Subject: Robot vacuum for our household range

Hello,

Our customers in flats want the floor swept and vacuumed while they are out. Please design a small battery robot vacuum for hard floors and short carpet that also clears dirt from skirtings and corners. The wiping tank with its cloth, the charging dock and the remote are separate accessories and not part of this job.

We plan 60,000 a year at a factory cost of 55 euros or less. We mould and assemble household appliances. Our moulds can carry at most three side movements each, and the line works by hand with electric screwdrivers; we cannot weld plastic.

The robot must turn round between chair legs 370 mm apart, bristles aside, and pass under furniture 95 mm off the floor. It should weigh no more than 3 kg and travel at 0.25 m/s or faster. One charge must last 2 hours at the quiet setting, and recharging may take up to 8 hours. The dock exists: it gives 19 V and 0.6 A through two sprung contacts 71 mm apart, which need landings about 20 mm square, and it sends a 38 kHz infrared beacon.

It must carry 0.3 kg of dirt before emptying and still drive properly. It must not fall down stairs, also on sunlit floors, and its drives must stop when someone picks it up. People will kick it, so the front edge must stand a push of 60 N.

Owners must be able to empty it and pull hair off its brushes at floor level without tools. Changing the battery may take a screwdriver.

Regards,
Product management, floor care

**Design reasoning**

**Turning between chair legs**

The 370 mm gap settles the outline. A square-fronted body 330 mm wide, with its axle 165 mm behind the front, swings its corners through a circle of 2 × 165 × √2 = 467 mm, so it gets stuck. A round body of 330 mm with two driven wheels near its middle turns almost in its own outline. On the floor the axle lies 6 mm behind the centre, so the body sweeps 2 × (165 + 6) = 342 mm.

For finding its way I weigh a laser turret against a gyroscope with wheel encoders. A turret adds some 20 mm to a body that comes out at 86 mm, which breaks the 95 mm limit, and it costs far more. I take the gyroscope and accept drift. Five infrared sensors look out through the bumper.

The bin could lift out of the top or pull out at the rear. Over the roller's trough only about 33 mm is left under the deck. Behind the roller the bin can be 54 mm high, and the air runs straight from roller to bin. So the order from front to rear is caster, battery and main board, wheels, roller, bin.

**Keeping the nose down with a full bin**

That order puts the dirt behind the axle. My mass estimate is 2.49 kg with its centre 17 mm ahead of the axle, to be confirmed by weighing. This gives 2.49 × 17 = 42 kg·mm of hold on the nose. The dirt takes away 0.3 × 106 = 32. A steel block of 18 × 18 × 66 mm (166 g) in the nose supplies 19 of the 42; without it the full robot tips back. The 3 kg limit has room for it. It is sawn bar with two drilled holes, the cheapest form of that mass.

**Wheels that follow the floor**

Fixed wheels lose grip when the caster climbs a carpet edge. Each wheel therefore sits on an arm 52 mm long that swings 26.5° and lets it drop 23.5 mm. Standing, each wheel carries about 10.5 N. That moment, 10.5 × 52 = 546 N·mm, beats the spring's 14 N × 24 mm = 336, so in normal running the arm rests on its stop and the ride height is fixed. The spring takes over when the floor falls away.

The motor is a brushed 12 V type of 3 W at 5,100 rpm, lying on the pivot axis so that its leads only twist. Three gear stages of 4:1 give 64:1, 80 rpm, and 0.29 m/s on a 70 mm wheel. The motor's 5.6 mN·m becomes about 0.25 N·m after losses, against 0.12 N·m running. A wheel slips near 10.5 × 0.8 × 0.035 = 0.3 N·m. I design the train for a 0.5 N·m stall: 0.5 / 0.0176 = 28 N on the last teeth, or about 25 MPa in an 0.8 module nylon pinion 4.8 mm wide in mesh. Brass, acetal and nylon alternate along the train, so no plastic runs on itself. The wheel is a cup over the axle's bearing neck. Its load falls 2.6 mm inboard of the middle of the first sintered bush, with 14.6 mm between the middles of the two bushes.

**Getting dirt into the bin**

Two side brushes reach 80 mm from their spindles, past the rim, and sweep inward. Their 1 W motors drive 30:1 gearing: 2 mN·m × 30 is about 0.05 N·m after losses, against 0.025 needed, at 160 rpm. The roller is 154 mm long and 37 mm across, with two rubber flaps and two rows of bristles. A 7 W motor through 5.3:1 turns it at 1,100 rpm and gives about 0.05 N·m for the 0.03 it needs.

The roller's housing trails on two arms and drops up to 4 mm by its own weight. A rigid housing would either drag on carpet or hang above tile. The joint to the bin then has to slide, so a soft lip on the housing wipes the bin's front.

Air passes the bin, a pleated filter and a bought 15 W blower, and leaves through side louvres. The blower is the one brushless drive, because it turns at 14,000 rpm for hours. Brushed motors elsewhere serve the cost aim.

**Battery, sensors and wiring**

Four 18650 cells give 14.4 V and 3.0 Ah, or 43.2 Wh. The charger feeds 0.47 A from the dock through two nickel-plated brass pads, 21 mm square and 71 mm apart.

Three cliff sensors look down at the front and front sides. Only their emitters are pulsed; the receivers stay on, so daylight is read between pulses and subtracted. A microswitch above each arm trips in the last 2 mm of wheel drop and stops all motors. The bumper moves 4 mm on four pegs, and 1.5 mm of a vane's travel breaks a light beam.

Everything on the chassis plugs into the main board, and everything in the top shell into a button board. One 20-way loom, 175 mm long, joins the two.

**Sixty thousand a year, three side movements**

At this volume every housing piece is injection moulded. ABS serves the shells, covers and arms; smoke-grey polycarbonate serves the bin, which is handled every time it is emptied. The three-movement limit shapes the openings. The louvres take one slide a side. The bin tub uses all three: a front slide for the inlet and a pin from each side for the hinge. The side brushes' slanting bristle holes would need three slides in one small mould, so they are drilled in a jig. The barbs on their spindles take one slide a side. Seals and washers are die-cut or moulded, and the axles and caster stem are cold-headed.

Without plastic welding, the joints are screws, snaps, press fits and glue, and the tyres are moulded onto their hubs. There are 80 screws, which is the price of a hand line.

**Order of assembly and service**

The wheel modules, side drives and roller head are built on the bench. They go into the chassis from the top side, with the weight fitted before the roller head and the main board after it. The top shell is filled separately, stood on edge at the nose, plugged with the one loom and closed by six screws from below. The bumper strip, hatches, caster, battery, roller and side brushes then go on from below, and the bin slides in last.

The owner presses a button 2 mm and draws the bin out. The roller's guard comes off by two clips, and the caster pulls out by hand. Two screws open the battery cover. Hair can be pulled from a side brush's bristles in place, but it also creeps in under the hub, and a screwed hub would need a screwdriver there. So each hub snaps onto its spindle, whose square is slit into two acetal legs with barbs. To let go, each leg bends 0.2 mm, which takes about 7 N. Over the barbs' 45° flanks, at a friction of 0.25, the hub comes off at 2 × 7 × 1.25 / 0.75 = 23 N, a pull for two fingers.

**Check against the brief**

- Pick-up from hard floor and short carpet: not shown, to be measured.
- Skirtings: met, as the wall is 165 − 90 = 75 mm from the spindle and the bristles reach 80.
- Corners: missed. They lie √(73² + 75²) = 105 mm from the spindle, so 25 mm stays unswept. Longer bristles or spindles further out are needed.
- Turning between legs 370 mm apart: met, 342 mm swept.
- Under 95 mm: met. The robot leans forward 1.6°, so its rear edge is highest, at 86 mm.
- Mass of 3 kg: met, 2.49 kg by estimate.
- Speed of 0.25 m/s: met, 0.29 m/s.
- Two hours: met on paper. My budget at low suction is 19 W, and 43.2 / 19 = 2.27 h, which leaves 12% of the charge in hand for an ageing pack. Cells of 2.6 Ah in the same size would just miss it, at 37.4 / 19 = 1.97 h. Full suction draws 2 A and gives 1.5 h. The larger cells cost more, which the costing must carry, and a timed run must confirm the 19 W.
- Recharge in 8 hours: 3.0 / 0.47 = 6.4 h plus the tail of the charge; met on paper, to be timed.
- Dock: met for voltage, current and pads; two receivers in the nose see the beacon.
- 0.3 kg of dirt: standing, the nose stays down by the mass estimate, but the caster then carries only about 0.8 N. A hard start or a heavy carpet could lift it, so the start must be ramped or the block made heavier. To be tested. The tub holds just under 0.4 litres, so 0.3 kg fits only at 0.8 kg/l or more, as with sand but not lint. The buyer must say which is meant.
- Stairs and sunlight: to be tested going forward, not met in reverse. There is no cliff sensor at the rear, so reversing must stay short. The control program, not in the model yet, must let the robot back up only along the track it has just driven forward, which may cost it more tries to get out of a tight corner. Only off the dock, where an owner may have set it by hand, may it back up without such a track, so the instructions must tell the owner to keep the dock away from stairs. That alone stops no fall: the hazard stays open until a cliff sensor is added at the rear.
- Stop when lifted: the drop switches report it once a wheel hangs free. If only the nose is raised, the wheels stay on the floor and the cliff sensors must stop it. Both act through the processor, so this is to be tested. There is no brake and no separate stop button.
- 60 N on the front: one peg alone would see 60 / 21.9 = 2.7 MPa in shear, which is safe against the 20 MPa or so that ABS bears. The push lands about 42 mm from the flange, though, and bends the bumper's skin. To stay under ABS's yield near 40 MPa, the 2 mm flange must spread this over 60 × 42 × 6 / (2² × 40) = 95 mm. Whether it does must be worked out, and ribs added if not. To be tested.
- Emptying without tools: met.
- Hair without tools: met for the roller, the caster and the side brushes, with the robot turned on its back. The side brushes' hubs pull off at 23 N by the sum above; their grip has to be tested, so that carpet doesn't pull the brush off.
- Battery with a screwdriver: met.
- 55 euros: not costed. A priced parts list must settle it before release. The gyroscope, brushed motors, sawn weight and ABS housings serve it.

Other weak spots: no sensor looks sideways, and the caster's 19 mm roller limits the edges it can climb. The wiping tank's fixing must be settled with that accessory: where it holds on, and what its weight does to the hold on the nose. The model doesn't have it yet.

design.py (build123d, millimetres) builds the pieces and their assembly, and ends with product, the parts list, where each made piece names the folder of its shop programs. Its other words: bodies: what moves as one, the first standing still; joins: how the copies of a body hold; joints: a tree, each at 0 in the pose drawn; after: joints that move first; holds_by: the pair that keeps a setting, or hand, or load; flexible: thin and springy; stops: copies that meet at the end of a range; couples: gears, screws, belts and cables; followers: pushed along until they touch; springs: their two ends; cables: drawn only; order: each copy with the way it comes from, and how far; show: about six seconds of the product at work; comes_out: pulls right out; bends: pressed aside as the other moves; limbs: a latch, tab or flap that bends as part of its piece; yearly: how many are made in a year; spec: the ratings, loads, sizes and flows of such a product; turn: leaves its place by turning; drives: what moves each axis; tools: tool points with their payload. Part 1 of 4:

FILE: design.py
"""Z points to the floor of normal use, +x is the rear, +y the robot's left.
Wiping tank, cloth, dock and remote are separate accessories, and are left out."""

from functools import cache
from math import acos, atan2, cos, degrees, hypot, pi, radians, sin, sqrt, tan

from build123d import *


# Moulding and fastening
DRAFT = 0.6
WALL = 2.0
THIN = 1.8
CHASSIS_WALL, BIN_WALL = 2.6, 2.2
BOSS, PILOT, CLEAR = 6.0, 2.3, 3.2  # for 2.9 thread-forming screws
SMALL_BOSS, SMALL_PILOT, SMALL_CLEAR = 5.0, 1.75, 2.5  # for 2.2 thread-forming screws
PRESS, PIN_PRESS, GRIP = 0.05, 0.03, 2.9  # interferences, and the length of a seat without draft
GLUE_GAP, STRETCH = 0.05, 0.4  # on each side: of glued seats, and of soft pieces that grip
BOARD = 1.6

# Body
BODY_R = 165
FRONT_R = 149
SEAM_Z = 50
SKIN_Z = 69
OVER_Z = 71
SPLIT_X = 16  # where the fixed side walls begin behind the bumper
UNDERSIDE = [(0, SKIN_Z), (133, SKIN_Z), (151, 65), (153.5, 60), (163, 58.3), (167, 54.3)]
RAMP_X, RAMP_ANGLE, NOSE_Z = -101.5, 13, 58.7
FACE_R, FACE_T, FACE_MIDDLE, DECK_MIDDLE = 160, 2.0, 3.4, 4.0
DECK_Z = 4.6
DECK_TOP = DECK_Z + WALL
PEG_TOP = 10.8
CUP_TOP = PEG_TOP + THIN
SHELL_SCREWS = [(83, 117, 16), (23.5, 147.5, 6.6), (-125, 64, 6.6)]  # x, y, bore of the well
COLLAR_D, COLLAR_H = 8.6, 2.5  # collars that locate a screw boss
BUMPER_PEGS = [(-135, 42), (-74, 123)]
ROOF_PEG = (142, 60)
LOUVRE_X, LOUVRE_Z, LOUVRE_PITCH, LOUVRES = (27, 111), 20.5, 4, 5
LABEL = (-33, 3, 34)
GATE = (-20, 0)

# Bay and roof
BAY_Y, FLARE_X, FLARE_ANGLE = 106, 96, 23
LIP_Y, LIP_X, LIP_Z = 97.7, 99, 57.3
BAY_FRONT = 26
LIP_GROOVE = (80, 101.5, 103.5, 1.2)  # from x, between two y, depth
ROOF_Z = 15
NOSE_WALL_X = 69
AIR_Y, AIR_Z = (16, 70), (18.5, 25.7)  # the bin's outlet
PLENUM = [(69.5, 73), (50, 73), (12, 10), (12, -46), (52, -46), (69.5, -10)]
ROOF_SCREWS = [(20, 45), (0, -55)]

# Blower
BLOWER_AT, BLOWER_Z, BLOWER_R, BLOWER_H = (32.5, -25), 17, 32, 15
BLOWER_EARS, BLOWER_EAR_R, BLOWER_EAR_Z = (70, 250), 40, 7
BLOWER_INLET, SEAL = 28, (30, 42, 3)  # the seal's bore, outside and free thickness
SPOUT_X, SPOUT_W, SPOUT_Y = 23, 17, -40
DUCT_LENGTH, DUCT_LAP, DUCT_WALL = 80, 7, 1.5

# Battery, main board, switches
POCKET = (-95, -55, 42.5)
POCKET_Z = 28
COVER = (-100, -46, 52)
COVER_SCREW = (-51.5, 30.5)
COVER_TONGUE = (20, 32)
PACK, PACK_L = 37.6, 72  # four 18650 cells of the largest size, two by two, with their sleeve and protection board
PACK_Y, PACK_PLAY = -41, 0.6
BATTERY_SOCKET = (sum(POCKET[:2]) / 2, 37.5)
BATTERY_PAD = (12, 40, 2)
MAIN_BOARD = (-94, -24, 65)
MAIN_BOARD_Z = 21.5
MAIN_SCREWS = [(-88, 28), (-51, 46)]
SWITCH_POCKET, SWITCH_Z = (44.6, 68, -126.5, -107.5), 54
START_X, START_D, START_SCREW = -108, 16, (-111, 16)
START_GAP, PLUNGER_TRAVEL, START_SPARE = 0.2, 0.5, 0.5  # the deck stops the button only this far past the switch's stroke
START_TRAVEL = START_GAP + PLUNGER_TRAVEL
PAD_X, PAD_Y, PAD, PAD_T, PAD_TAB, PAD_DROP = -124, 35.5, 21, 0.4, 6, 6.5
WEIGHT, WEIGHT_X, WEIGHT_SCREW_Y = (18, 66, 18), -107.5, 24  # keeps the caster down when the bin is full
LOOM_CORES, LOOM_LOOP_X, BLOWER_LEAD_Y = 20, -12, -20.5

# Sensors
CLIFFS = [(148.5, 180), (141, 123), (141, 237)]  # radius, bearing
LENS, LENS_Z = (8, 16, 9.5), 47
LENS_WALL, LENS_LIP, LENS_T, LENS_WEDGE = 1.2, 0.8, 1.2, 15  # the wedges cross the two beams at the floor
EYES, EYE_R, EYE_Z = [180 + 21 * k for k in range(-2, 3)], 135, 26
EYE_PITCH, EYE_DOWEL, EYE_DOWEL_D, MULLION = 6.8, (0, 5.5), 2, 3.5
HOLDER_X, HOLDER_H, HOLDER_FOOT, TUNNEL = (3, 18), 5.4, 2.8, (4.8, 4.2)
BEACON_Y, BEACON_WINDOW = 14, (12, 34)  # the dock's two receivers
VANE_Y, VANE_X, OPTO_SCREW_X, OPTO_Z = 106.5, -109.5, -95.5, 12
OPTO_REACH, OPTO_SLOT = 15, 6  # the beam lies 2.5 inside the slot, so 1.5 of the vane's travel breaks it

# Bumper
BUMPER_END, BUMPER_TRAVEL, BUMPER_SEAM = 9, 4, 45
BUMPER_Z = FACE_T + 0.3
BUMPER_YAW = round(degrees(BUMPER_TRAVEL / (2 * BUMPER_PEGS[1][1])), 2)  # one end fully in, the other still out
SLOT_R, SLOT_PLAY, SLOT_FLARE, SLOT_RELIEF = 3.2, 0.2, 42, 0.8
PEG_TAB = (6.5, 9, 35)  # reach inside its peg, and half its width at tip and root
STRIP_SCREWS, STRIP_Z = [(-7, 157.6), (-91, 129)], 22
STRIP_RECESS, STRIP_NOTCH, STRIP_RIM, PRY_SLOT = (-10.3, -3.7, 154, 58), (157, 118, 123.5), (154, 105.5, 113), (-2, 0.5, 3)
WINDOW_R, WINDOW_T, WINDOW_Z, WINDOW_HALF, WINDOW_CORNER = 163.7, 1.0, (15.5, 40), 89.5, 3
LEAF_X, LEAF_HALF, LEAF_W, LEAF_T, LEAF_BEND, LEAF_PRELOAD = -150, 54, 8, 0.5, 3, 0.4
LEAF_SCREW_X, LEAF_Z, LEAF_NECK, LEAF_TAB, LEAF_TAB_W = -143, 12, 4.5, 10.5, 9

# Caster
CASTER_X, CASTER_D, CASTER_FLOOR = -122, 36, 48
CASTER_TRAIL, CASTER_AXLE_Z, CASTER_WHEEL_D, CASTER_WHEEL_W, CASTER_TURN = 6, 68.5, 19, 13, 50
STEM_D, STEM_BEARING, STEM_GRIP, FORK_RIM, CASTER_PIN = 4, 12, 7, 1.5, 22
STEM_RING, STEM_GROOVE_D, STEM_GROOVE = (3, 0.7), 3.2, (-STEM_BEARING - 1.2, -STEM_BEARING - 0.2)  # an O-ring keeps the stem in until it is pulled
CASTER_PIN_D, PIN_BARB = 3, 0.3  # the pin snaps into two open seats
FINGER_T, FINGER_Y, FINGER_ROOT, FINGER_GAP = 1.6, 8.4, 15, 0.8  # a spring finger in each side of the well carries the barb
PIN_SEAT_D, PIN_SEAT_Z = CASTER_PIN_D + 0.02, CASTER_AXLE_Z - CASTER_FLOOR - 1
FINGER_X, FINGER_DRAFT = CASTER_TRAIL - PIN_SEAT_D / 2, 3

# Gears as (module, teeth, shift)
PINION = (0.5, 12, 0.3)
FIRST_WHEEL = (0.5, 48, -0.3)
AXLE_PINION, AXLE_WHEEL = (0.8, 11, 0.35), (0.8, 44, -0.35)
SIDE_WHEEL, BRUSH_WHEEL = (0.5, 64, -0.3), (0.5, 68, -0.3)
ROLLER_PINION, ROLLER_WHEEL = (0.6, 30, 0), (0.6, 40, 0)
THINNING = 0.05
PINION_Z, PINION_W, PINION_BORE = 2, 4, 2
LOW_GEAR, HIGH_GEAR, TOP_GEAR = (2.2, 5.7), (6, 9.8), (10.2, 15)  # layers above the motor's face
PIN_D, PIN_CAP = 2, 0.9
CASE_DEPTH, LID_T = 10.6, 1.6
MOTOR_D, MOTOR_PILOT, MOTOR_HOLES, MOTOR_THREAD, SHAFT_D = 24.4, 6.4, 17, 4, 2  # face of the 370 and 310 motors
BIG_MOTOR_L, SMALL_MOTOR_L = 30.8, 18.5


def centres(a, b):
    return a[0] * (a[1] + b[1]) / 2


def polar(r, angle, at=(0, 0)):
    return at[0] + r * cos(radians(angle)), at[1] + r * sin(radians(angle))


def paired(*points):
    """Each point and its twin on the other side of the robot."""
    return [(p[0], side * p[1]) for p in points for side in (1, -1)]


# Wheel modules
PIVOT_X, ARM_Y, ARM_ANGLE, ARM_SWING = -46, 120.5, 22.5, 26.5
FIRST_X = centres(PINION, FIRST_WHEEL)
SECOND_X = 2 * FIRST_X
AXLE_X = SECOND_X + centres(AXLE_PINION, AXLE_WHEEL)
ARM_LOBES = [(0, 0, 15), (FIRST_X, 0, 15.5), (SECOND_X, 0, 17), (AXLE_X, 0, 24.5)]
DOME_LOBES = [(SECOND_X, 0, 16), (AXLE_X, 0, 21)]
NOSE_LOBES = [(FIRST_X, 0, 6), (SECOND_X - 9, 0, 9)]
ARM_SPLIT, DOME_TOP, DOME_BLEND = 7.2, 19.1, 4
ARM_SCREWS = [(47, -23.5), (73.5, 11.5), (-10.5, 13.2)]
HORN_ANGLE = 90 + ARM_ANGLE - ARM_SWING / 2
HORN_R, HORN_T, LUG_R, LUG_D, LUG_T = 24, 3, 21, 6, 4
FIN_R, FIN_T, FIN_L = 30.5, 2, 7.5  # presses the drop switch in the last 2 mm of the wheel's drop
SLEEVE_D, SLEEVE_L, JOURNAL_D, JOURNAL_L, STUB_D = 30, 20.6, 28, 26, 8
BUSH = (5, 8, 5)  # sintered bush: bore, outside, length
NECK_Z, BUSH_TOP = -9.5, TOP_GEAR[0] - 0.1
AXLE_ENDS, AXLE_TIP_D, AXLE_HEAD_D = (-17.7, 16.4), 4.5, 6  # the tip bottoms in the hub
WHEEL_R, WHEEL_W, WHEEL_Y, RIM_R, TREAD, TREAD_GROOVE, BLOCKS = 35, 18, 101, 30, 2, 1.2, 40
SPOKES = 6
WELL_X, WELL_Y, WELL_STEP = (-66, 44.3), (LIP_Y, 143), (-41, 134.5)
STUB_SHOULDER = WELL_STEP[1] - CHASSIS_WALL - 0.3 - ARM_Y
HOOD_Z, HOOD_FLOOR = 6.9, 8.4
HOOD_SCREWS = [(-15, 92.5), (49, 134), (-70.5, 104)]
HATCH, HATCH_SCREW = [(-62.5, 72), (-24.5, 72), (-24.5, 99.9), (-34.5, 99.9), (-34.5, 116), (-62.5, 116)], (-29, 78)
HATCH_TONGUE = (-61, -54)
ANCHOR, SPRING_D, SPRING_WIRE, SPRING_HOOK = (13, 12.5), 6, 0.8, 4
SPRING_Y = ARM_Y + ARM_SPLIT + HORN_T / 2
DROP_SWITCH, DROP_HOLES, DROP_TERMINALS = (20, 6.4, 10), (9.5, 2.7, 2.35), (-8.1, 0.7, 8)  # subminiature microswitch; holes as pitch, height and bore
DROP_AT = (PIVOT_X + 0.4 + DROP_SWITCH[2], 110.5, 21.7)
DROP_SCREWS = [(DROP_AT[0] - DROP_HOLES[1], DROP_AT[1] + end * DROP_HOLES[0] / 2) for end in (1, -1)]

# Side brushes
BRUSH_AT, DISH_R, DISH_Z = (-92, 90), 30, 57.5
SIDE_TURN, SIDE_Z = 248, 43
SIDE_IDLER_X = centres(PINION, BRUSH_WHEEL)
SIDE_MOTOR_X = SIDE_IDLER_X + centres(PINION, SIDE_WHEEL)
SIDE_LOBES = [(0, 0, 19.8), (SIDE_IDLER_X, 0, 18.8), (SIDE_MOTOR_X, 0, 14.5)]
SIDE_SCREWS = [(15, 22.5), (15, -22.5), (57.5, 0)]
SPINDLE_D, SQUARE, SQUARE_L = 8, 5, 4.5
FELT = (SPINDLE_D, 15, 1)
HUB_Z, HUB_D, HUB_H, HUB_RECESS = 59.3, 24, 7.5, (10, 0.7)
SNAP, SNAP_NECK, SNAP_Z = (1.95, 2.25, 1.5), 2.05, 5.7  # half sizes of the barbed tongue (root, barbs, width) and of the hub's neck, and the neck's end
BRUSH_ANGLES, BRUSH_ARMS, BRUSH_TIP = (45, 9), 3, (80, 26.5)
TUFT_D, TUFT_ROOT, TUFT_RISE, SOCKET_L, SOCKET_DEPTH = 3.2, (10, 3.2), 25, 14, 10
DRILL_POINT = 118

# Brush head
ROLLER_X, ROLLER_Z, ROLLER_R, ROLLER_HALF = 52, 61.5, 18.5, 77
CORE_D, ROLLER_HEX, FLAP_T, FLAP_HALF = 16, 8, 1.5, 73
FLAP_ROOT, FLAP_TABS, FLAP_TAB_W = CORE_D / 2 - 2.2, [26 * (k - 2.5) for k in range(6)], 4
ROLLER_TURN, ROW_TUFTS, ROW_PITCH, ROW_TWIST, BRISTLE_D, BRISTLE_DEPTH = 15, 18, 8, 100, 2.5, 2.7
CHAMBER_R, HEAD_Y, HEAD_PART = 20, (-93, 80), 55
HEAD_BACK, HEAD_HALF, HEAD_TOP = 83.6, 97, 69.2
HEAD_PIVOT, HEAD_DROP = (-30, HEAD_PART), 2.75  # the head trails on two arms and drops by its weight, 4 at the roller
HEAD_ARM_Y, HEAD_ARM, HEAD_STUB_D = 36, (3, 9), 6
PIVOT_Y, PIVOT_PLAY = HEAD_ARM_Y + HEAD_ARM[0] / 2 + SMALL_BOSS / 2 + 0.4, 0.15
PIVOT_Z = HEAD_PART - HEAD_STUB_D / 2 - PIVOT_PLAY
PIVOT_SCREWS = [(HEAD_PIVOT[0] + end * 6.5, PIVOT_Y) for end in (1, -1)]
HEAD_WING = 4.5  # the wings meet the skin when the head hangs fully out
WING_TOP = HEAD_PART + (SKIN_Z - CHASSIS_WALL - HEAD_PART - (HEAD_BACK - HEAD_PIVOT[0]) * sin(radians(HEAD_DROP))) / cos(radians(HEAD_DROP))
SILL_X = (BAY_FRONT + 1.3, 29.5)  # the bar that the guard's tongues hook under
CAP_R, CAP_L, CRADLE_Y = 14.8, 7, -79
PORT_HALF, PORT_Z, PORT_SEAT = 42, (36.5, 48), (HEAD_BACK - 1.8, HEAD_BACK + 0.8)  # the seal's collar spans the seat
HEAD_RIB = (49, 67, 40.3)
SEAL_T, SEAL_FLARE = 0.9, [(2.4, 18), (1.7, 45)]  # lip seals: wall, then length and angle of each stage of the funnel
WIPER_T, WIPER_FLARE, WIPER_FLAT = 0.8, (1.1, 3, 45), 0.25  # the inlet seal's lip, 40 Shore A: wall, straight length, flared length and angle, flat at its end
DRIVE_Y = HEAD_Y[1] + 0.2
DRIVE_IDLER = polar(centres(ROLLER_PINION, ROLLER_WHEEL), 140)
DRIVE_MOTOR_TURN = 160
DRIVE_MOTOR = polar(FIRST_X, DRIVE_MOTOR_TURN, DRIVE_IDLER)
DRIVE_LOBES = [(0, 0, 14.8), (*DRIVE_IDLER, 14.8), (*DRIVE_MOTOR, 14.5)]
DRIVE_SCREWS = [polar(18.8, 84), polar(18.8, 22), polar(16.5, 200, DRIVE_MOTOR)]
DRIVE_HUB_D, DRIVE_STUB_D = 11, 7
GUARD = [(31, HEAD_TOP), (31.2, 75.3), (36, 78.5), (75.5, 78.5), (83, 72.3), (83.2, HEAD_TOP)]
GUARD_Z, GUARD_WINDOW = 78.5, (37, 70)
MOUTH = [(29, 72.6), (34.2, 76.8), (40, 76.8)]  # the front bar stands back between the end skids, and lets crumbs in
GUARD_END = [(35, HEAD_TOP - 1), (64, HEAD_TOP - 1), (60.5, GUARD_Z - WALL), (35.5, GUARD_Z - WALL)]
SCRAPER_NOSE, SCRAPER_PROUD = 64.4, 0.9
CLIP_NOTCH, CLIP_Y = (37, 66), (45.5, 57.5)
CLIP_SLOTS, CLIP_CATCH_Z = [(39.5, 43.5), (59.5, 63.5)], 65.5
GUARD_TONGUES, TONGUE_W = (-50, 5, 55), 11
SCRAPER_PEGS, SCRAPER_PEG_D = [(73, 30), (73, 73)], 2.4

# Bin, in its place in the bay
BIN_OUT, BIN_TILT, BIN_WRIST = 122, 14, (130, 0, 40)
BIN_R, BIN_Y, BIN_X, BIN_NOSE = 164.8, 105.2, 87, 71.5
BIN_TOP, BIN_SEAM = ROOF_Z + 0.2, 31
BIN_GATE = (103, 10, 0.4)  # x, diameter and depth of the dimple round the gate
LID_GASKET_T, CREST, CREST_H = 2, (0.8, 1.4), 0.65  # only a narrow crest, between two insets, presses the foam
LID_RIM = BIN_SEAM - LID_GASKET_T
HINGE_Z, HINGE_D, KNUCKLE_D, KNUCKLE_Y = 34, 2, 6, (98.2, 102.6)
NOTCH = (BIN_NOSE + 7, KNUCKLE_Y[0] - 0.4)  # corner of the tub's notches for the knuckles
HINGE_SEAT = HINGE_D - PIN_PRESS / 2  # polycarbonate bears little interference
GRIP_X, GRIP_HALF = 137, 21
BUTTON_HALF, BUTTON_Z, BUTTON_TRAVEL = (26.5, 32), 56, 2
LATCH_X, LATCH_Z, LATCH_TOP, LATCH_SPARE = 152, 10.6, 54, 0.8  # the hook drops in this far before the bin meets its stops
BARB_X, BARB_Y, BARB_H = (LATCH_X - 8, LATCH_X), (7.5, 11.5), 1.4
HOOK_D, HOOK_SHOULDER, GUIDE_D, GUIDE_Z = 9.7, 12.2, 13.2, (17, 45)
TAB_X, TAB_Y, TAB_BAR_Z, TAB_HALF, TAB_BARB = (141.5, 143), (12.5, 18), 24, 4, 0.7
FILTER, FILTER_T = (82, 120, 72), 7.2
GASKET_W = 3.2
INLET_Z = (40, 50)  # lies inside the port's seal at every height of the head
PORT, INLET, OUTLET = [(y1 - y0, z1 - z0) for (y0, y1), (z0, z1) in (((-PORT_HALF, PORT_HALF), PORT_Z), ((-PORT_HALF, PORT_HALF), INLET_Z), (AIR_Y, AIR_Z))]
FLAP_FILM = (INLET[0] + 4, INLET[1] + 7, 0.05)  # 60 Pa bends it open
FLAP_GLUE = 3.3  # width of its glued edge
BUTTON_SPRING = (15.4, 0.9, LATCH_TOP - BIN_SEAM - BIN_WALL)  # outside, wire and fitted length


# ---------------------------------------------------------------- sketches and features
def outline(points, r=0):
    with BuildSketch() as sketch:
        Polygon(*points, align=None)
        if r:
            fillet(sketch.vertices(), r)
    return sketch.sketch


def rounded(corners):
    """An outline in which the corners with a third number are rounded by it."""
    with BuildSketch() as sketch:
        Polygon(*(p[:2] for p in corners), align=None)
        for x, y, r in (p for p in corners if p[2:]):
            fillet(sketch.vertices().sort_by_distance((x, y, 0))[0], r)
    return sketch.sketch


def plate(x0, x1, y0, y1=None, r=0):
    """A rectangle; without y1 it spans y0 to each side."""
    y0, y1 = (-y0, y0) if y1 is None else sorted((y0, y1))
    return outline([(x0, y0), (x1, y0), (x1, y1), (x0, y1)], r)


def disc(d, *places):
    with BuildSketch() as sketch:
        with Locations(*(places or [(0, 0)])):
            Circle(d / 2)
    return sketch.sketch


def hexagon(flats):
    return outline([polar(flats / sqrt(3), 60 * k) for k in range(6)])


def sector(r0, r1, a0, a1):
    return (disc(2 * r1) - disc(2 * r0)) & outline([(0, 0), *(polar(2 * r1, a0 + (a1 - a0) * k / 4) for k in range(5))])


def lobes(circles, grow=0):
    """Overlapping circles (x, y, r): the outline of a gear case."""
    first, *rest = [disc(2 * (r + grow), (x, y)) for x, y, r in circles]
    return first + rest


def hull(circles, grow=0):
    """The same, joined by their tangents."""
    webs = []
    for (x0, y0, r0), (x1, y1, r1) in zip(circles, circles[1:]):
        way, spread = degrees(atan2(y1 - y0, x1 - x0)), degrees(acos((r0 - r1) / hypot(x1 - x0, y1 - y0)))
        a, b = [[polar(r + grow, way + side * spread, at) for side in (1, -1)] for r, at in ((r0, (x0, y0)), (r1, (x1, y1)))]
        with BuildSketch() as web:
            with BuildLine():
                ThreePointArc(a[0], polar(r0 + grow, way + 180, (x0, y0)), a[1])
                Line(a[1], b[1])
                ThreePointArc(b[1], polar(r1 + grow, way, (x1, y1)), b[0])
                Line(b[0], a[0])
            make_face()
        webs.append(web.sketch)
    return webs[0] + webs[1:] if webs[1:] else webs[0]


def whole(half):
    """An outline from its left half."""
    return outline([*half, *((x, -y) for x, y in reversed(half))])


def twins(sketch):
    """A sketch and its mirror image on the robot's other side."""
    return sketch + outline_mirror(sketch)


def outline_mirror(sketch):
    with BuildSketch() as other:
        add(sketch.mirror(Plane.XZ))
    return other.sketch


def inset_line(points, d):
    """A polyline moved d to its right."""
    ways = [Vector(*b) - Vector(*a) for a, b in zip(points, points[1:])]
    normals = [Vector(w.Y, -w.X).normalized() for w in ways]
    mitres = [(a + b) / (1 + a.dot(b)) for a, b in zip([normals[0], *normals], [*normals, normals[-1]])]
    return [(p[0] + d * m.X, p[1] + d * m.Y) for p, m in zip(points, mitres)]


def drawn(sketch, z0, z1, slope=DRAFT):
    """The sketch at z0, extruded to z1 and narrowing by the draft; a negative draft widens it."""
    way, solids = (0, 0, 1 if z1 > z0 else -1), []
    for face in sketch.faces():
        with BuildPart() as prism:
            extrude(Pos(0, 0, z0) * face, abs(z1 - z0), dir=way)
            if slope:
                draft([f for f in prism.faces() if abs(f.normal_at().Z) < 0.01], Plane((0, 0, z0), z_dir=way), slope)
        solids += prism.solids()
    return Part(Compound(solids).wrapped)


def across(profile, y0, y1):
    """A profile in x and z, extruded from y0 to y1."""
    with BuildPart() as prism:
        extrude(Plane.XZ.offset(-y0) * profile, abs(y1 - y0), dir=(0, 1 if y1 > y0 else -1, 0))
    return prism.part


def lengthwise(profile, x0, x1, slope=0):
    """A profile in y and z, extruded from x0 to x1."""
    return Plane.YZ.location * drawn(profile, x0, x1, slope)


def turned(points):
    """A profile in r and z, revolved about z."""
    with BuildPart() as body:
        revolve(Plane.XZ * outline(points), Axis.Z)
    return body.part


def rise(sketch, z0, z1, slope=DRAFT):
    add(drawn(sketch, z0, z1, slope))


def sink(sketch, z0, z1, slope=DRAFT):
    add(drawn(sketch, z0, z1, slope), mode=Mode.SUBTRACT)


def cut(*tools):
    add(list(tools), mode=Mode.SUBTRACT)


def trim(tool):
    add(tool, mode=Mode.INTERSECT)


def holes(d, places, z0, z1):
    sink(disc(d, *places), z0, z1, 0)


def bosses(places, tip, root, depth, d=BOSS, pilot=PILOT):
    """Screw bosses from their tips to the wall, with their pilot holes."""
    rise(disc(d, *places), tip, root, -DRAFT)
    sink(disc(pilot + 0.1, *places), tip, tip + (depth if root > tip else -depth))


def seat(d, at, mouth, floor):
    """A press seat: a tapered lead-in, then straight."""
    start = floor + (GRIP if mouth > floor else -GRIP)
    sink(disc(d, at), start, mouth, -2)
    holes(d, [at], start, floor)


def collars(places, root, way, bore):
    """Rings with a lead-in, which take the tips of another piece's bosses."""
    rise(disc(COLLAR_D, *places), root, root + way * COLLAR_H)
    sink(disc(bore, *places), root, root + way * COLLAR_H, -5)


def moved(place, point):
    return tuple((place * Pos(*point)).position)


def flare(x, y=BAY_Y):
    return x, y + (x - FLARE_X) * tan(radians(FLARE_ANGLE))


def teeth(gear):
    """Involute teeth at 20 degrees, the first on +x."""
    m, z, shift = gear
    base, root, tip = m * z / 2 * cos(radians(20)), m * (z / 2 - 1.25 + shift), m * (z / 2 + 1 + shift)
    involute = lambda a: tan(a) - a
    half = lambda r: degrees((pi / 2 + 2 * shift * tan(radians(20)) - THINNING / m) / z + involute(radians(20)) - involute(acos(base / r)))
    foot = max(root, base)
    radii, edges = (foot, (foot + tip) / 2, tip), []
    for k in range(z):
        up = [polar(r, 360 * k / z - half(r)) for r in radii]
        down = [polar(r, 360 * k / z + half(r)) for r in reversed(radii)]
        gap = [polar(root, 360 * k / z + half(foot)), polar(root, 360 * (k + 1) / z - half(foot))]
        gap = [down[-1], *gap, polar(foot, 360 * (k + 1) / z - half(foot))] if foot > root else gap
        edges += [Edge.make_three_point_arc(*up), Edge.make_line(up[-1], down[0]), Edge.make_three_point_arc(*down), *(Edge.make_line(a, b) for a, b in zip(gap, gap[1:]))]
    return Face(Wire(edges))


def root_d(gear):
    return gear[0] * (gear[1] - 2.5 + 2 * gear[2])


def mirrored(piece):
    with BuildPart() as part:
        add(piece.mirror(Plane.XZ))
    return part.part


# ---------------------------------------------------------------- places
def arm_place(side):
    """x along the arm, z outboard, from the motor's face."""
    return Plane((PIVOT_X, side * ARM_Y, SEAM_Z), x_dir=(cos(radians(ARM_ANGLE)), 0, sin(radians(ARM_ANGLE))), z_dir=(0, side, 0)).location


def side_place(side):
    """x from the brush to its motor, from the motor's face."""
    return Location((BRUSH_AT[0], side * BRUSH_AT[1], SIDE_Z), (0, 0, side * SIDE_TURN))


def drop_place(side):
    """The lever points outboard and faces the front."""
    x, y, z = DROP_AT
    return Plane((x, side * y, z), x_dir=(0, side, 0), z_dir=(-1, 0, 0)).location


def pad_place(side):
    return Location((PAD_X, side * PAD_Y, SKIN_Z + (PAD_X - RAMP_X) * tan(radians(RAMP_ANGLE))), (0, -RAMP_ANGLE, 0))


def bearing_place(r, angle, z):
    return Location((*polar(r, angle), z), (0, 0, angle))


FLIP = Rot(180, 0, 0)
DRIVE_PLACE = Plane((ROLLER_X, DRIVE_Y, ROLLER_Z), x_dir=(1, 0, 0), z_dir=(0, 1, 0)).location
BIN_PLACE = Pos(*BIN_WRIST) * Rot(0, -BIN_TILT, 0) * Pos(BIN_OUT - BIN_WRIST[0], 0, -BIN_WRIST[2])
SIDE_BOSSES = [moved(side_place(side), p)[:2] for side in (1, -1) for p in SIDE_SCREWS]
BLOWER_SCREWS = [polar(BLOWER_EAR_R, a, BLOWER_AT) for a in BLOWER_EARS]
HORN_EYE = moved(arm_place(1), (*polar(HORN_R, HORN_ANGLE), SPRING_Y - ARM_Y))
SPRING_L = round(hypot(ANCHOR[0] - HORN_EYE[0], ANCHOR[1] - HORN_EYE[2]) - 2 * SPRING_HOOK, 1)


# ---------------------------------------------------------------- chassis and its covers
def underside(inset=0):
    """All that lies under the crowned skin."""
    line = inset_line(UNDERSIDE, inset)
    return turned([(0, 5), *line, (line[-1][0], 5)])


def ramp(inset=0):
    """All that lies over the ramp at the nose."""
    slope = tan(radians(RAMP_ANGLE))
    line = inset_line([(-175, NOSE_Z), (RAMP_X - (SKIN_Z - NOSE_Z) / slope, NOSE_Z), (RAMP_X + 30, SKIN_Z + 30 * slope)], inset)
    return across(outline([*line, (line[-1][0], 85), (-175, 85)]), -175, 175)


def chassis_plan(inset=0):
    nose = disc(2 * (FRONT_R - inset)) & plate(-200, -30, WELL_STEP[1] - inset)
    waist = plate(WELL_STEP[0] + inset, SPLIT_X + 10, WELL_Y[1] - inset)
    return nose + waist + (disc(2 * (BODY_R - 0.3 - inset)) & plate(SPLIT_X + inset, 200, 200))


def chassis_room(inset):
    return (drawn(chassis_plan(inset), SEAM_Z - 1, OVER_Z) & underside(inset)) - ramp(inset)


def chassis_pockets(grow=0):
    """What is sunk into the underside; grown by a wall, what shows of it inside."""
    x0, x1, y0, y1 = SWITCH_POCKET
    dish = turned([(0, DISH_Z - grow), (20 + grow / 2, DISH_Z - grow), (DISH_R + 1.7 + 1.35 * grow, OVER_Z), (0, OVER_Z)])
    return [
        drawn(plate(POCKET[0] - grow, POCKET[1] + grow, POCKET[2] + grow, r=3 + grow), OVER_Z, POCKET_Z - grow),
        drawn(plate(COVER[0] - grow, COVER[1] + grow, COVER[2] + grow, r=3 + grow), OVER_Z, SKIN_Z - WALL - grow),
        drawn(disc(CASTER_D + 2.4 + 2 * grow, (CASTER_X, 0)), OVER_Z, CASTER_FLOOR - grow),
        drawn(plate(x0 - grow, x1 + grow, y0 - grow, y1 + grow, 2 + grow), OVER_Z, SWITCH_Z - grow),
        drawn(disc(4.2 + 1.5 * grow, *paired(MAIN_SCREWS[1])), OVER_Z - 3, MAIN_BOARD_Z + 7.5 - grow),
        *(drawn(disc(d + 0.3 + 1.7 * grow, *paired((x, y))), OVER_Z, SEAM_Z + WALL - grow) for x, y, d in SHELL_SCREWS),
        *(Pos(*at) * dish for at in paired(BRUSH_AT)),
    ]


def tongue_windows():
    return drawn(twins(plate(COVER[0] - 3.5, COVER[0] + 2.5, COVER_TONGUE[0] - 0.5, COVER_TONGUE[1] + 0.5)), 62, SKIN_Z - WALL, 0)


def hatch_pad():
    return twins(plate(HATCH_SCREW[0] - 3.6, HATCH_SCREW[0] + 7, HATCH_SCREW[1] - 8, HATCH_SCREW[1] + 5))


def shrouds(grow):
    return Sketch() + [bearing_place(r, a, 0) * plate(-LENS[0] / 2 - grow, LENS[0] / 2 + grow, LENS[1] / 2 + grow) for r, a in CLIFFS]


def side_rooms():
    return [side_place(side) * drawn(lobes(SIDE_LOBES, 0.6) + disc(10.8, *SIDE_SCREWS[:2]), 0, DISH_Z - WALL - SIDE_Z) for side in (1, -1)]


def bay_opening():
    return whole([(BAY_FRONT, LIP_Y), (LIP_X, LIP_Y), flare(107.5, BAY_Y + 0.4), flare(130, BAY_Y + 0.4), (180, 121)])


def pivot_slots():
    """Open seats for the stubs of the brush head."""
    x, r = HEAD_PIVOT[0], HEAD_STUB_D / 2 + PIVOT_PLAY
    slot = disc(2 * r, HEAD_PIVOT) + plate(x - r, x + r, PIVOT_Z - 1, HEAD_PART)
    return [across(slot, side * (PIVOT_Y - 3), side * (PIVOT_Y + 3)) for side in (1, -1)]


def make_chassis():
    inner = SKIN_Z - WALL
    (front, back), (step_x, step_y) = WELL_X, WELL_STEP
    well = plate(front, back, WELL_Y[0] - 0.7, WELL_Y[1] - 0.5) - plate(front + THIN, back - THIN, 100.2, WELL_Y[1] - WALL) - plate(-80, SPLIT_X + 1, step_y - 1, 150)
    bay_wall = outline([(68.5, BAY_Y + 0.4), (FLARE_X, BAY_Y + 0.4), flare(106, BAY_Y + 0.4), (125, 116), (125, 121), (FLARE_X - 0.4, BAY_Y + 2.4), (68.5, BAY_Y + 2.4)])
    lip = outline([(85.5, 96), (100, 96), (109, 111), (105.5, 112), (LIP_X - 1.1, LIP_Y + WALL), (85.5, LIP_Y + WALL)])
    wheel_opening = outline([(-34.9, 99.6), (40, 99.6), (40, 120.2), (31.5, 120.2), (31.5, 132.4), (28.5, 132.4), (28.5, 140.7), (-37, 140.7), (-37, 130.4), (-45, 130.4), (-45, 120), (-34.9, 120)])
    inside = drawn(chassis_plan(0.8), 10, OVER_Z + 1, 0)
    with BuildPart() as part:
        rise(chassis_plan(), SEAM_Z, OVER_Z)
        cut(chassis_room(CHASSIS_WALL))
        # pockets' walls, wheel wells, bay walls, cliff shrouds
        for body in chassis_pockets(WALL):
            add(body & inside)
        rise(twins(well), SEAM_Z, OVER_Z, -DRAFT)
        rise(twins(bay_wall) & chassis_plan(1.2), SEAM_Z, OVER_Z, -DRAFT)
        rise(twins(lip), LIP_Z, OVER_Z, -DRAFT)
        rise(twins(plate(SPLIT_X + 1, SHELL_SCREWS[1][0], WELL_Y[1] - 1, SHELL_SCREWS[1][1] + 2)), SEAM_Z, OVER_Z, -DRAFT)
        rise(shrouds(THIN), SEAM_Z, OVER_Z, -DRAFT)
        rise(twins(hull([(POCKET[1] - 1, POCKET[2] - 1, 2), (*MAIN_SCREWS[1], 2.1)])), POCKET_Z, OVER_Z, -DRAFT)  # ties the board's posts to the battery bay
        cut(*side_rooms())
        # ribs and screw bosses
        ribs = Sketch() + [*(plate(x - 0.7, x + 0.7, 66) for x in (-38, -12, 4)), *(plate(-45, 4, y - 0.7, y + 0.7) for y in (-60, -20, 20, 60))]
        rise(ribs - twins(plate(HEAD_PIVOT[0], 10, HEAD_ARM_Y - 3.5, HEAD_ARM_Y + 3.5)), SEAM_Z + 2, OVER_Z, -DRAFT)
        bosses(paired(*HOOD_SCREWS), SEAM_Z, OVER_Z, 14)
        bosses(SIDE_BOSSES, SIDE_Z + CASE_DEPTH + LID_T, OVER_Z, 6.7)
        rise(twins(plate(PIVOT_SCREWS[1][0], PIVOT_SCREWS[0][0], PIVOT_Y - 2.2, PIVOT_Y + 0.4)), PIVOT_Z, OVER_Z, -DRAFT)
        bosses(paired(*PIVOT_SCREWS), PIVOT_Z, OVER_Z, 6, SMALL_BOSS, SMALL_PILOT)
        cut(*pivot_slots())
        bosses(paired((WEIGHT_X, WEIGHT_SCREW_Y)), CASTER_FLOOR - WALL, OVER_Z, 18)
        collars(paired(SHELL_SCREWS[0], SHELL_SCREWS[2]), SEAM_Z, -1, BOSS + 0.5)
        bosses(paired(MAIN_SCREWS[0]), MAIN_BOARD_Z, POCKET_Z - 1, 5.5, SMALL_BOSS, SMALL_PILOT)
        bosses(paired(MAIN_SCREWS[1]), MAIN_BOARD_Z, MAIN_BOARD_Z + 6, 8, SMALL_BOSS, SMALL_PILOT)
        rise(disc(SMALL_BOSS, *paired(COVER_SCREW)), 61, inner - 1, -DRAFT)
        rise(disc(STEM_D + 4.4, (CASTER_X, 0)), CASTER_FLOOR - STEM_BEARING, CASTER_FLOOR - 1, -DRAFT)
        # the outside
        trim(underside())
        cut(ramp())
        for pocket in chassis_pockets():
            cut(pocket)
        sink(bay_opening(), SEAM_Z, OVER_Z + 1)
        sink(twins(wheel_opening), SEAM_Z, OVER_Z + 1)
        cut(drawn(twins(plate(LIP_GROOVE[0], 112, *LIP_GROOVE[1:3])), 62, OVER_Z, -DRAFT) - underside(LIP_GROOVE[3]))
        sink(twins(plate(HATCH[0][0], 2 * PIVOT_X - HATCH[0][0], 95, 102)), SEAM_Z, inner)
        sink(twins(outline(HATCH)), inner - 1.5, OVER_Z + 1, 0)
        rise(hatch_pad(), inner - WALL, inner, 0)
        rise(disc(SMALL_BOSS, *paired(HATCH_SCREW)), 61, inner - 1, -DRAFT)
        holes(SMALL_PILOT, paired(HATCH_SCREW, COVER_SCREW), 60, inner)
        cut(*(across(disc(STUB_D + 0.4, (PIVOT_X, SEAM_Z)), side * (step_y - 3), side * (step_y + 1)) for side in (1, -1)))
        holes(CLEAR, paired(*SHELL_SCREWS), SEAM_Z - 1, SEAM_Z + 3)
        sink(disc(STEM_D + 0.12, (CASTER_X, 0)), CASTER_FLOOR - STEM_BEARING, CASTER_FLOOR + 1, -DRAFT)
        holes(SPINDLE_D + 4, paired(BRUSH_AT), DISH_Z - 3, DISH_Z + 1)
        sink(shrouds(GLUE_GAP), SEAM_Z, SEAM_Z + GRIP, 0)
        sink(shrouds(GLUE_GAP), SEAM_Z + GRIP, LENS_Z + LENS[2], 1.5)
        sink(shrouds(-0.8), LENS_Z + LENS[2], OVER_Z)
        # battery bay: lead hole, end stop, windows for the cover's tongues, finger notch
        (middle, socket_y), stop = BATTERY_SOCKET, PACK_Y + PACK_L + PACK_PLAY
        sink(plate(middle - 8, middle + 8, socket_y - 3.9, socket_y + 3.9, 1), POCKET_Z - 3, POCKET_Z + 1, 0)
        rise(plate(middle - 6, middle + 6, stop, stop + 1.4), POCKET_Z + 9, POCKET_Z - 1, -DRAFT)
        cut(tongue_windows())
        sink(plate(COVER[1] - 1, COVER[1] + 3, 7, r=1.4), SKIN_Z - 1, OVER_Z, 0)
        # label field, main switch, slots for the charging pads
        sink(plate(*LABEL, r=2) - disc(7, GATE), SKIN_Z - 0.4, OVER_Z, 0)
        sink(Pos(*switch_at()) * plate(-9.5, 9.5, 6.35), SWITCH_Z - 3, SWITCH_Z + 1, 0)
        sink(twins(Sketch() + [plate(PAD_X - PAD_TAB / 2 - 0.1, PAD_X + PAD_TAB / 2 + 0.7, y - 0.6, y + 0.6) for y in (PAD_Y - PAD / 2 + 0.3, PAD_Y + PAD / 2 - 0.3)]), 58, OVER_Z, 0)
    return part.part


def switch_at():
    x0, x1, y0, y1 = SWITCH_POCKET
    return (x0 + x1) / 2, (y0 + y1) / 2


def make_pivot_cap():
    """Closes a seat of the brush head's pivot."""
    places = [(x - HEAD_PIVOT[0], 0) for x, _ in PIVOT_SCREWS]
    with BuildPart() as part:
        rise(hull([(*at, SMALL_BOSS / 2) for at in places]), 0, WALL, 0)
        holes(SMALL_CLEAR, places, 0, WALL)
    return part.part


def make_counterweight():
    w, l, h = WEIGHT
    with BuildPart() as part:
        rise(plate(-w / 2, w / 2, l / 2), 0, h, 0)
        holes(CLEAR, paired((0, WEIGHT_SCREW_Y)), 0, h)
    return part.part


def make_battery_cover():
    under = SKIN_Z - WALL
    with BuildPart() as part:
        rise(plate(COVER[0] + 0.35, COVER[1] - 0.35, COVER[2] - 0.35, r=2.7), under, SKIN_Z)
        cut(*[across(outline([(COVER[0], under), (COVER[0] + 0.8, under), (COVER[0], under + 0.4)]), -60, 60)])
        for y0, y1 in (COVER_TONGUE, [-y for y in COVER_TONGUE]):
            add(across(outline([(COVER[0] - 2.2, under - 0.2), (COVER[0] + 0.4, under - 0.2), (COVER[0] + 0.4, under + 1), (COVER[0] + 2, under + 1), (COVER[0] + 2, under - 1.6), (COVER[0] - 2.2, under - 1.4)]), y0, y1))
        holes(SMALL_CLEAR, paired(COVER_SCREW), under, SKIN_Z)
        holes(5, paired(COVER_SCREW), SKIN_Z - 1, SKIN_Z)
    return part.part


@cache
def make_left_hatch():
    """Covers the wheel motor, and is the outer half of the arm's inboard bearing; a tongue and a screw hold it."""
    under, edge, catch = SKIN_Z - WALL, HATCH[-1][1] - 0.3, SKIN_Z - CHASSIS_WALL - 0.1
    tongue = outline([(edge - 2, under), (edge - 1.9, catch - 1.8), (edge + 2.6, catch - 1.4), (edge + 2.6, catch), (edge, catch), (edge, under)])
    with BuildSketch() as plan:
        add(outline(HATCH))
        offset(amount=-0.3, kind=Kind.INTERSECTION)
    with BuildPart() as part:
        rise(plan.sketch, under, SKIN_Z)
        rise(plate(HATCH[0][0] + 0.4, 2 * PIVOT_X - HATCH[0][0] - 0.4, 97.1, 99.5), under, SEAM_Z)
        cut(across(disc(JOURNAL_D + 0.4, (PIVOT_X, SEAM_Z)), 95, 101))
        add(lengthwise(tongue, *HATCH_TONGUE))
        holes(SMALL_CLEAR, [HATCH_SCREW], under, SKIN_Z)
        holes(5, [HATCH_SCREW], SKIN_Z - 1, SKIN_Z)
    return part.part


def make_right_hatch():
    return mirrored(make_left_hatch())


def make_charging_pad():
    """A plate with two barbed tabs, bent down at its sides."""
    r, half, drop = PAD_T, PAD / 2, PAD_DROP
    with BuildPart() as part:
        rise(plate(-half, half, half - 0.8, r=1.5), 0, PAD_T, 0)
        for side in (1, -1):
            add(lengthwise(Pos(side * (half - 0.8), -r) * sector(r, r + PAD_T, 45 - side * 45, 135 - side * 45), -PAD_TAB / 2, PAD_TAB / 2))
            add(across(outline(pad_tab(-r, -drop)), side * (half - PAD_T), side * half))
    return part.part


def pad_tab(root, tip):
    """The tab's outline between its bend and its tip; the barbs catch under the skin."""
    w, way = PAD_TAB / 2, 1 if tip > root else -1
    catch = root + way * (CHASSIS_WALL - 0.2)
    edge = [(w, root), (w, catch), (w + 0.6, catch), (w - 0.8, tip)]
    return [*edge, *((-x, z) for x, z in reversed(edge))]


def cliff_cell(inset=0):
    """The left one of the holder's two cells."""
    w, l, _ = LENS
    return plate(LENS_WALL + inset - w / 2, w / 2 - LENS_WALL - inset, LENS_WALL / 2 + inset, l / 2 - LENS_WALL - inset, 0.5)


def make_cliff_holder():
    """Opaque; its divider runs from the board to the outer face, between the emitter's cell and the receiver's."""
    (w, l, h), collar = LENS, SEAM_Z - LENS_Z
    with BuildPart() as part:
        rise(plate(-w / 2 - 0.5, w / 2 + 0.5, l / 2 + 0.5), 0, collar, 1)
        rise(plate(-w / 2, w / 2, l / 2), collar, collar + GRIP, 0)
        rise(plate(-w / 2, w / 2, l / 2), collar + GRIP, h, 3)
        sink(twins(cliff_cell()), 0, h - LENS_LIP)
        sink(twins(cliff_cell(0.6)), h - LENS_LIP, h, 0)
    return part.part


def make_cliff_lens():
    """A clear wedge that lies on the lip of one cell, thick end toward the divider; its flat face is at z = 0."""
    y0, y1 = LENS_WALL / 2, LENS[1] / 2 - LENS_WALL
    thick = LENS_T + (y1 - y0) * tan(radians(LENS_WEDGE))
    with BuildPart() as part:
        rise(cliff_cell(0.15), 0, -thick, 0)
        trim(lengthwise(outline([(y0, 0), (y0, -thick), (y1, -LENS_T), (y1, 0)]), -LENS[0], LENS[0]))
    return part.part


def holder_tunnels(grow=0):
    w, h = TUNNEL
    return drawn(twins(plate(HOLDER_X[0] + 1 - grow, HOLDER_X[1] + 1, (EYE_PITCH - w) / 2 - grow, (EYE_PITCH + w) / 2 + grow)), 0, h + grow)


def make_sensor_holder():
    """Opaque hood on an obstacle sensor's board, with one tunnel for the emitter and one for the receiver."""
    with BuildPart() as part:
        rise(plate(*HOLDER_X, (EYE_PITCH + TUNNEL[0]) / 2 + 1.1), 0, HOLDER_H)
        rise(hull([(*EYE_DOWEL, 2.3), (0, 0, 3.5)]), 0, HOLDER_FOOT, 0)
        cut(holder_tunnels())
        holes(CLEAR, [(0, 0)], 0, HOLDER_FOOT)
        holes(EYE_DOWEL_D + 0.1, [EYE_DOWEL], 0, HOLDER_FOOT)
    return part.part


# ---------------------------------------------------------------- top shell, faceplate, bay roof
def louvres(side):
    x0, x1 = LOUVRE_X
    span = drawn(outline([(x0 + 1, side * 100), (x1 - 0.4, side * 100), (x1 + 1, side * 175), (x0 - 0.2, side * 175)]), 10, 45, 0)
    return [turned([(161.8, z - 0.85), (167, z - 1.15), (167, z + 1.15), (161.8, z + 0.85)]) & span for z in (LOUVRE_Z + LOUVRE_PITCH * k for k in range(LOUVRES))]


def shell_posts():
    """Tall posts as (places, top, depth and bore of the pilot hole); they are cored from under the faceplate."""
    return [(paired(*SHELL_SCREWS), SEAM_Z, 9, PILOT), ([polar(EYE_R, a) for a in EYES], EYE_Z, 6, PILOT)]


def shell_cores():
    return [*(drawn(disc(3.2, *places), top - depth, DECK_Z - 1, -DRAFT) for places, top, depth, _ in shell_posts()), drawn(disc(BOSS + 0.4, *paired(*BUMPER_PEGS)), PEG_TOP, DECK_Z - 1, -DRAFT)]


def middle_plan():
    """Where the bumper's flange leaves room for thicker walls."""
    return disc(260) + (disc(312) & plate(SPLIT_X, 200, 200))


def eye_dowel():
    """Clocks an obstacle board and its holder."""
    r, top = EYE_DOWEL_D / 2 - 0.05, EYE_Z + BOARD + HOLDER_FOOT - 0.4
    return Pos(*EYE_DOWEL) * turned([(0, EYE_Z), (r, EYE_Z), (r, top - 0.4), (r - 0.4, top), (0, top)])

def make_top_shell():
    rim = [(158, DECK_Z), (158.3, FACE_T), (BODY_R - 1.5, FACE_T), (BODY_R, FACE_T + 1.5), (BODY_R - 0.45, SEAM_Z), (BODY_R - 2.25, SEAM_Z), (BODY_R - 2.7, DECK_TOP)]
    corner = plate(SPLIT_X + 0.4, SPLIT_X + 3, 143.9, 170)
    bay_wall = outline([(68.5, BAY_Y - 1), (FLARE_X, BAY_Y - 1), flare(130, BAY_Y - 1), flare(130, BAY_Y + 2.9), (FLARE_X - 0.5, BAY_Y + 2.7), (68.5, BAY_Y + 2.7)])
    tie = plate(SPLIT_X + 1, SHELL_SCREWS[1][0] - 2.2, SHELL_SCREWS[1][1] - 1.5, SHELL_SCREWS[1][1] + 1.5)
    with BuildSketch() as plenum:
        add(outline(PLENUM, 5))
        offset(amount=-1.5, mode=Mode.SUBTRACT)
    with BuildPart() as part:
        # deck, the rim round the faceplate and the side walls, behind the bumper
        add(turned([(0, DECK_Z), *rim, (0, DECK_TOP)]))
        trim(drawn(plate(SPLIT_X - 0.05, 200, 200), 1, SEAM_Z + 1))
        rise(disc(2 * FRONT_R), DECK_Z, DECK_TOP, 0)
        rise(middle_plan(), DECK_Z, DECK_MIDDLE, 0)
        rise(disc(5), DECK_MIDDLE, FACE_T)
        # the bay's walls, and the louvres
        rise(twins((corner + bay_wall + tie) & disc(2 * BODY_R - 1.6)), DECK_TOP, SEAM_Z)
        sink(whole([(60, BAY_Y + 0.1), (FLARE_X, BAY_Y + 0.1), flare(130, BAY_Y + 0.1), (180, 121)]), DECK_TOP, SEAM_Z + 1, -DRAFT)
        cut(*louvres(1), *louvres(-1))
        # front frame behind the bumper
        rise(sector(FRONT_R - 2.6, FRONT_R - 0.2, 118, 242), DECK_TOP, OPTO_Z - 0.4)
        rise(twins(sector(FRONT_R - 2.5, FRONT_R - 0.3, 148, 151.5) + sector(FRONT_R - 2.5, FRONT_R - 0.3, 164, 169)), OPTO_Z - 0.4, SEAM_Z - 0.3)
        # air channel to the blower, rest for the duct, stiffening ribs
        rise(plenum.sketch, DECK_TOP, ROOF_Z - WALL)
        rise(plate(48, 63, -121, -119.4), DECK_TOP, BLOWER_Z - 1)
        rise(Sketch() + [*(plate(x - 0.6, x + 0.6, 92) for x in (-80, -50, -20)), *(plate(-92, -8, y - 0.6, y + 0.6) for y in (-75, -25, 25, 75))], DECK_TOP, DECK_TOP + 1.5, 0)
        # a channel for the loom's loop, and slots that grip the blower's lead
        rise(twins(plate(-76, -30, LOOM_CORES / 2 + 0.6, LOOM_CORES / 2 + 1.8)), DECK_TOP, 14)
        rise(Sketch() + [plate(x - 2, x + 2, BLOWER_LEAD_Y + side * 2.4, BLOWER_LEAD_Y + side * 3.6) for x in (-72, -36) for side in (1, -1)], DECK_TOP, 12)
        # posts, cups and bosses
        for at in (bearing_place(EYE_R, a, 0) for a in EYES):
            add(at * drawn(hull([(*EYE_DOWEL, EYE_DOWEL_D / 2 + 0.1), (0, 2, 0.7)]), EYE_Z, DECK_TOP, -DRAFT))
            add(at * eye_dowel())
        for places, top, depth, pilot in shell_posts():
            bosses(places, top, DECK_TOP, depth + 1, BOSS + 0.2, pilot)
        rise(disc(BOSS + 4.2, *paired(*BUMPER_PEGS)), CUP_TOP, DECK_TOP, -DRAFT)
        rise(disc(BOSS + 3.6, *paired(ROOF_PEG)), PEG_TOP, DECK_TOP, -DRAFT)
        cut(*shell_cores())
        holes(CLEAR, paired(*BUMPER_PEGS), PEG_TOP, CUP_TOP)
        holes(BOSS + 0.4, paired(ROOF_PEG), DECK_MIDDLE, PEG_TOP)
        bosses(ROOF_SCREWS, ROOF_Z - WALL, DECK_TOP, ROOF_Z - WALL - DECK_MIDDLE)
        bosses(paired(START_SCREW), CUP_TOP, DECK_TOP, 5.5, SMALL_BOSS, SMALL_PILOT)
        bosses([*paired((OPTO_SCREW_X, VANE_Y)), (LEAF_SCREW_X, 0)], OPTO_Z, DECK_TOP, 8, SMALL_BOSS, SMALL_PILOT)
        rise(twins(plate(OPTO_SCREW_X + 3.6, OPTO_SCREW_X + 4.8, VANE_Y - 3.4, VANE_Y + 3.4)), OPTO_Z + 1.4, DECK_TOP, -DRAFT)  # clocks the bumper's sensors
        rise(twins(plate(LEAF_SCREW_X - 2.5, LEAF_SCREW_X + 3.5, LEAF_TAB_W / 2 + 0.2, LEAF_TAB_W / 2 + 1.4)), LEAF_Z + 1.5, DECK_TOP, -DRAFT)  # clocks the leaf spring
        sink(disc(START_D - 1, (START_X, 0)) + plate(START_X, START_X + 10, 3.5, r=1), DECK_MIDDLE, DECK_TOP, 0)
        holes(START_D + 5, [(START_X, 0)], DECK_MIDDLE, DECK_Z)
    return part.part


def make_faceplate():
    with BuildPart() as part:
        add(turned([(0, 0), (FACE_R - 1, 0), (FACE_R, 1), (FACE_R, FACE_T), (0, FACE_T)]))
        rise(middle_plan() - disc(7) - disc(START_D + 4, (START_X, 0)), FACE_T, FACE_MIDDLE, 0)
        for r in (45, 85, 125):
            rise(disc(2 * r + 1.2) - disc(2 * r - 1.2), FACE_MIDDLE, DECK_MIDDLE, 0)
        bosses(paired(*BUMPER_PEGS, ROOF_PEG), PEG_TOP, FACE_T, PEG_TOP - 1.6, BOSS - 0.2)
        holes(START_D + 0.5, [(START_X, 0)], 0, FACE_T)
    return part.part


def make_start_button():
    """Translucent: the lamp shines through it, and the remote's receiver looks through it."""
    r, flange, tip = START_D / 2, DECK_Z - START_TRAVEL - START_SPARE, CUP_TOP - 5 - START_GAP
    with BuildPart() as part:
        add(turned([(0, 0.1), (r - 0.4, 0.1), (r, 0.5), (r, FACE_T), (r + 1.5, FACE_T), (r + 1.5, flange), (r - 1.4, flange), (r - 1.5, 1.7), (1.5, 1.7), (1.3, tip), (0, tip)]))
    return part.part


def air_hood(grow=0):
    return drawn(plate(57 - grow, NOSE_WALL_X - THIN + grow / 3, AIR_Y[0] - 1.5 - grow, AIR_Y[1] + 1.2 + grow), ROOF_Z - WALL, AIR_Z[1] + 1.5 + grow)


def air_window(x0, x1, grow=0):
    return lengthwise(plate(AIR_Y[0] - grow, AIR_Y[1] + grow, AIR_Z[0] - grow, AIR_Z[1] + grow, 2 + grow), x0, x1)


def make_bay_roof():
    under, edge = ROOF_Z - WALL, BAY_Y - 0.3
    bay = whole([(66.1, edge), (FLARE_X, edge), flare(130, edge), (180, 121)]) & disc(2 * BIN_R - 0.6)
    tongue = outline([(68, 78), (40, 78), (12, 52), (-6, 10), (-6, -70), (68, -70)])
    wall = whole([(NOSE_WALL_X - 2.1, 95), (66.1, 95), (66.1, edge), (68.2, edge), (68.2, 97.2), (NOSE_WALL_X, 97.2)])
    with BuildPart() as part:
        rise(bay + tongue, under, ROOF_Z, 0)
        rise(bay - disc(2 * BIN_R - 4.6) - plate(140, 170, BARB_Y[1] + 1), under, DECK_TOP + 1.6)
        rise(Sketch() + [plate(75, 135, y - 0.7, y + 0.7) for y in (-85, -30, 30, 85)], under, DECK_TOP)
        # front wall, which stops the bin and the raised brush head, and the air way down to the blower
        rise(wall + twins(plate(NOSE_WALL_X - 1, BIN_NOSE + 0.1, 84, 86)), ROOF_Z, PORT_Z[0] - WALL - 0.2)
        add(air_hood(THIN))
        cut(air_hood(), air_window(60, NOSE_WALL_X + 1))
        holes(SEAL[0], [BLOWER_AT], under, ROOF_Z)
        bosses(BLOWER_SCREWS, BLOWER_Z + BLOWER_EAR_Z, ROOF_Z, 9)
        holes(CLEAR, ROOF_SCREWS, under, ROOF_Z)
        # sunk screws, and the catch for the bin's hook
        rise(disc(BOSS + 3.6, *paired(ROOF_PEG)), under, PEG_TOP)
        holes(BOSS + 0.4, paired(ROOF_PEG), PEG_TOP + 1.6, ROOF_Z)
        holes(CLEAR, paired(ROOF_PEG), PEG_TOP, ROOF_Z)
        sink(plate(BARB_X[0] - 1, BARB_X[1] + LATCH_SPARE, BARB_Y[1] + 1) + plate(LATCH_X, 170, BARB_Y[0] - 0.5), under, ROOF_Z, 0)
    return part.part


def make_blower_seal():
    with BuildPart() as part:
        rise(disc(SEAL[1]) - disc(SEAL[0]), 0, SEAL[2], 0)
    return part.part


def duct_section(grow):
    return plate(-SPOUT_W / 2 - grow, SPOUT_W / 2 + grow, BLOWER_H / 2 + grow, r=2 + grow)


def make_exhaust_duct():
    with BuildPart() as part:
        rise(duct_section(DUCT_WALL), 0, DUCT_LENGTH)
        sink(duct_section(-STRETCH), 0, DUCT_LENGTH)
    return part.part


# ---------------------------------------------------------------- bumper
def bumper_end(z0, z1):
    return drawn(plate(-200, BUMPER_END, 200), z0, z1)


def window_corners(grow=0):
    """The window's outline from the side."""
    end = -WINDOW_R * cos(radians(WINDOW_HALF))
    return across(plate(-180, end + grow, WINDOW_Z[0] - grow, WINDOW_Z[1] + grow, WINDOW_CORNER + grow), -170, 170)


def window_recess():
    z0, z1 = WINDOW_Z
    return turned([(WINDOW_R, z0 - 0.1), (167, z0 - 0.7), (167, z1 + 0.7), (WINDOW_R, z1 + 0.1)]) & window_corners(0.45)


def eye_windows(x):
    """Openings behind the tinted band, outward as far as x: two for each obstacle sensor, and one for each of the dock's receivers."""
    bar = degrees(MULLION / 2 / WINDOW_R)
    spans = [[WINDOW_R * sin(radians(a + side * d)) for d in (bar, 3.5)] for a in EYES for side in (1, -1)] + [[side * y for y in BEACON_WINDOW] for side in (1, -1)]
    frames = [lengthwise(plate(min(y), max(y), EYE_Z - 2, EYE_Z + 10, 1.5), 12 - sqrt(WINDOW_R**2 - y[0] ** 2), x, -1) for y in spans]
    return [frame - drawn(disc(2 * 161.5), 10, 44, 0) for frame in frames]


def bumper_slots():
    """The front slots are triangles, and the rear ones are relieved outboard: a slanting hit swings the bumper about its far rear peg."""
    (front_x, front_y), (rear_x, rear_y) = BUMPER_PEGS
    start, end = -SLOT_PLAY, SLOT_PLAY - BUMPER_TRAVEL
    spread = (start - end) * tan(radians(SLOT_FLARE))
    with BuildSketch() as slots:
        add(outline([(front_x + start, front_y), (front_x + end, front_y + spread), (front_x + end, front_y - spread)]))
        add(plate(rear_x + end, rear_x + start, rear_y, rear_y + SLOT_RELIEF))
        offset(amount=SLOT_R)
    return twins(slots.sketch)
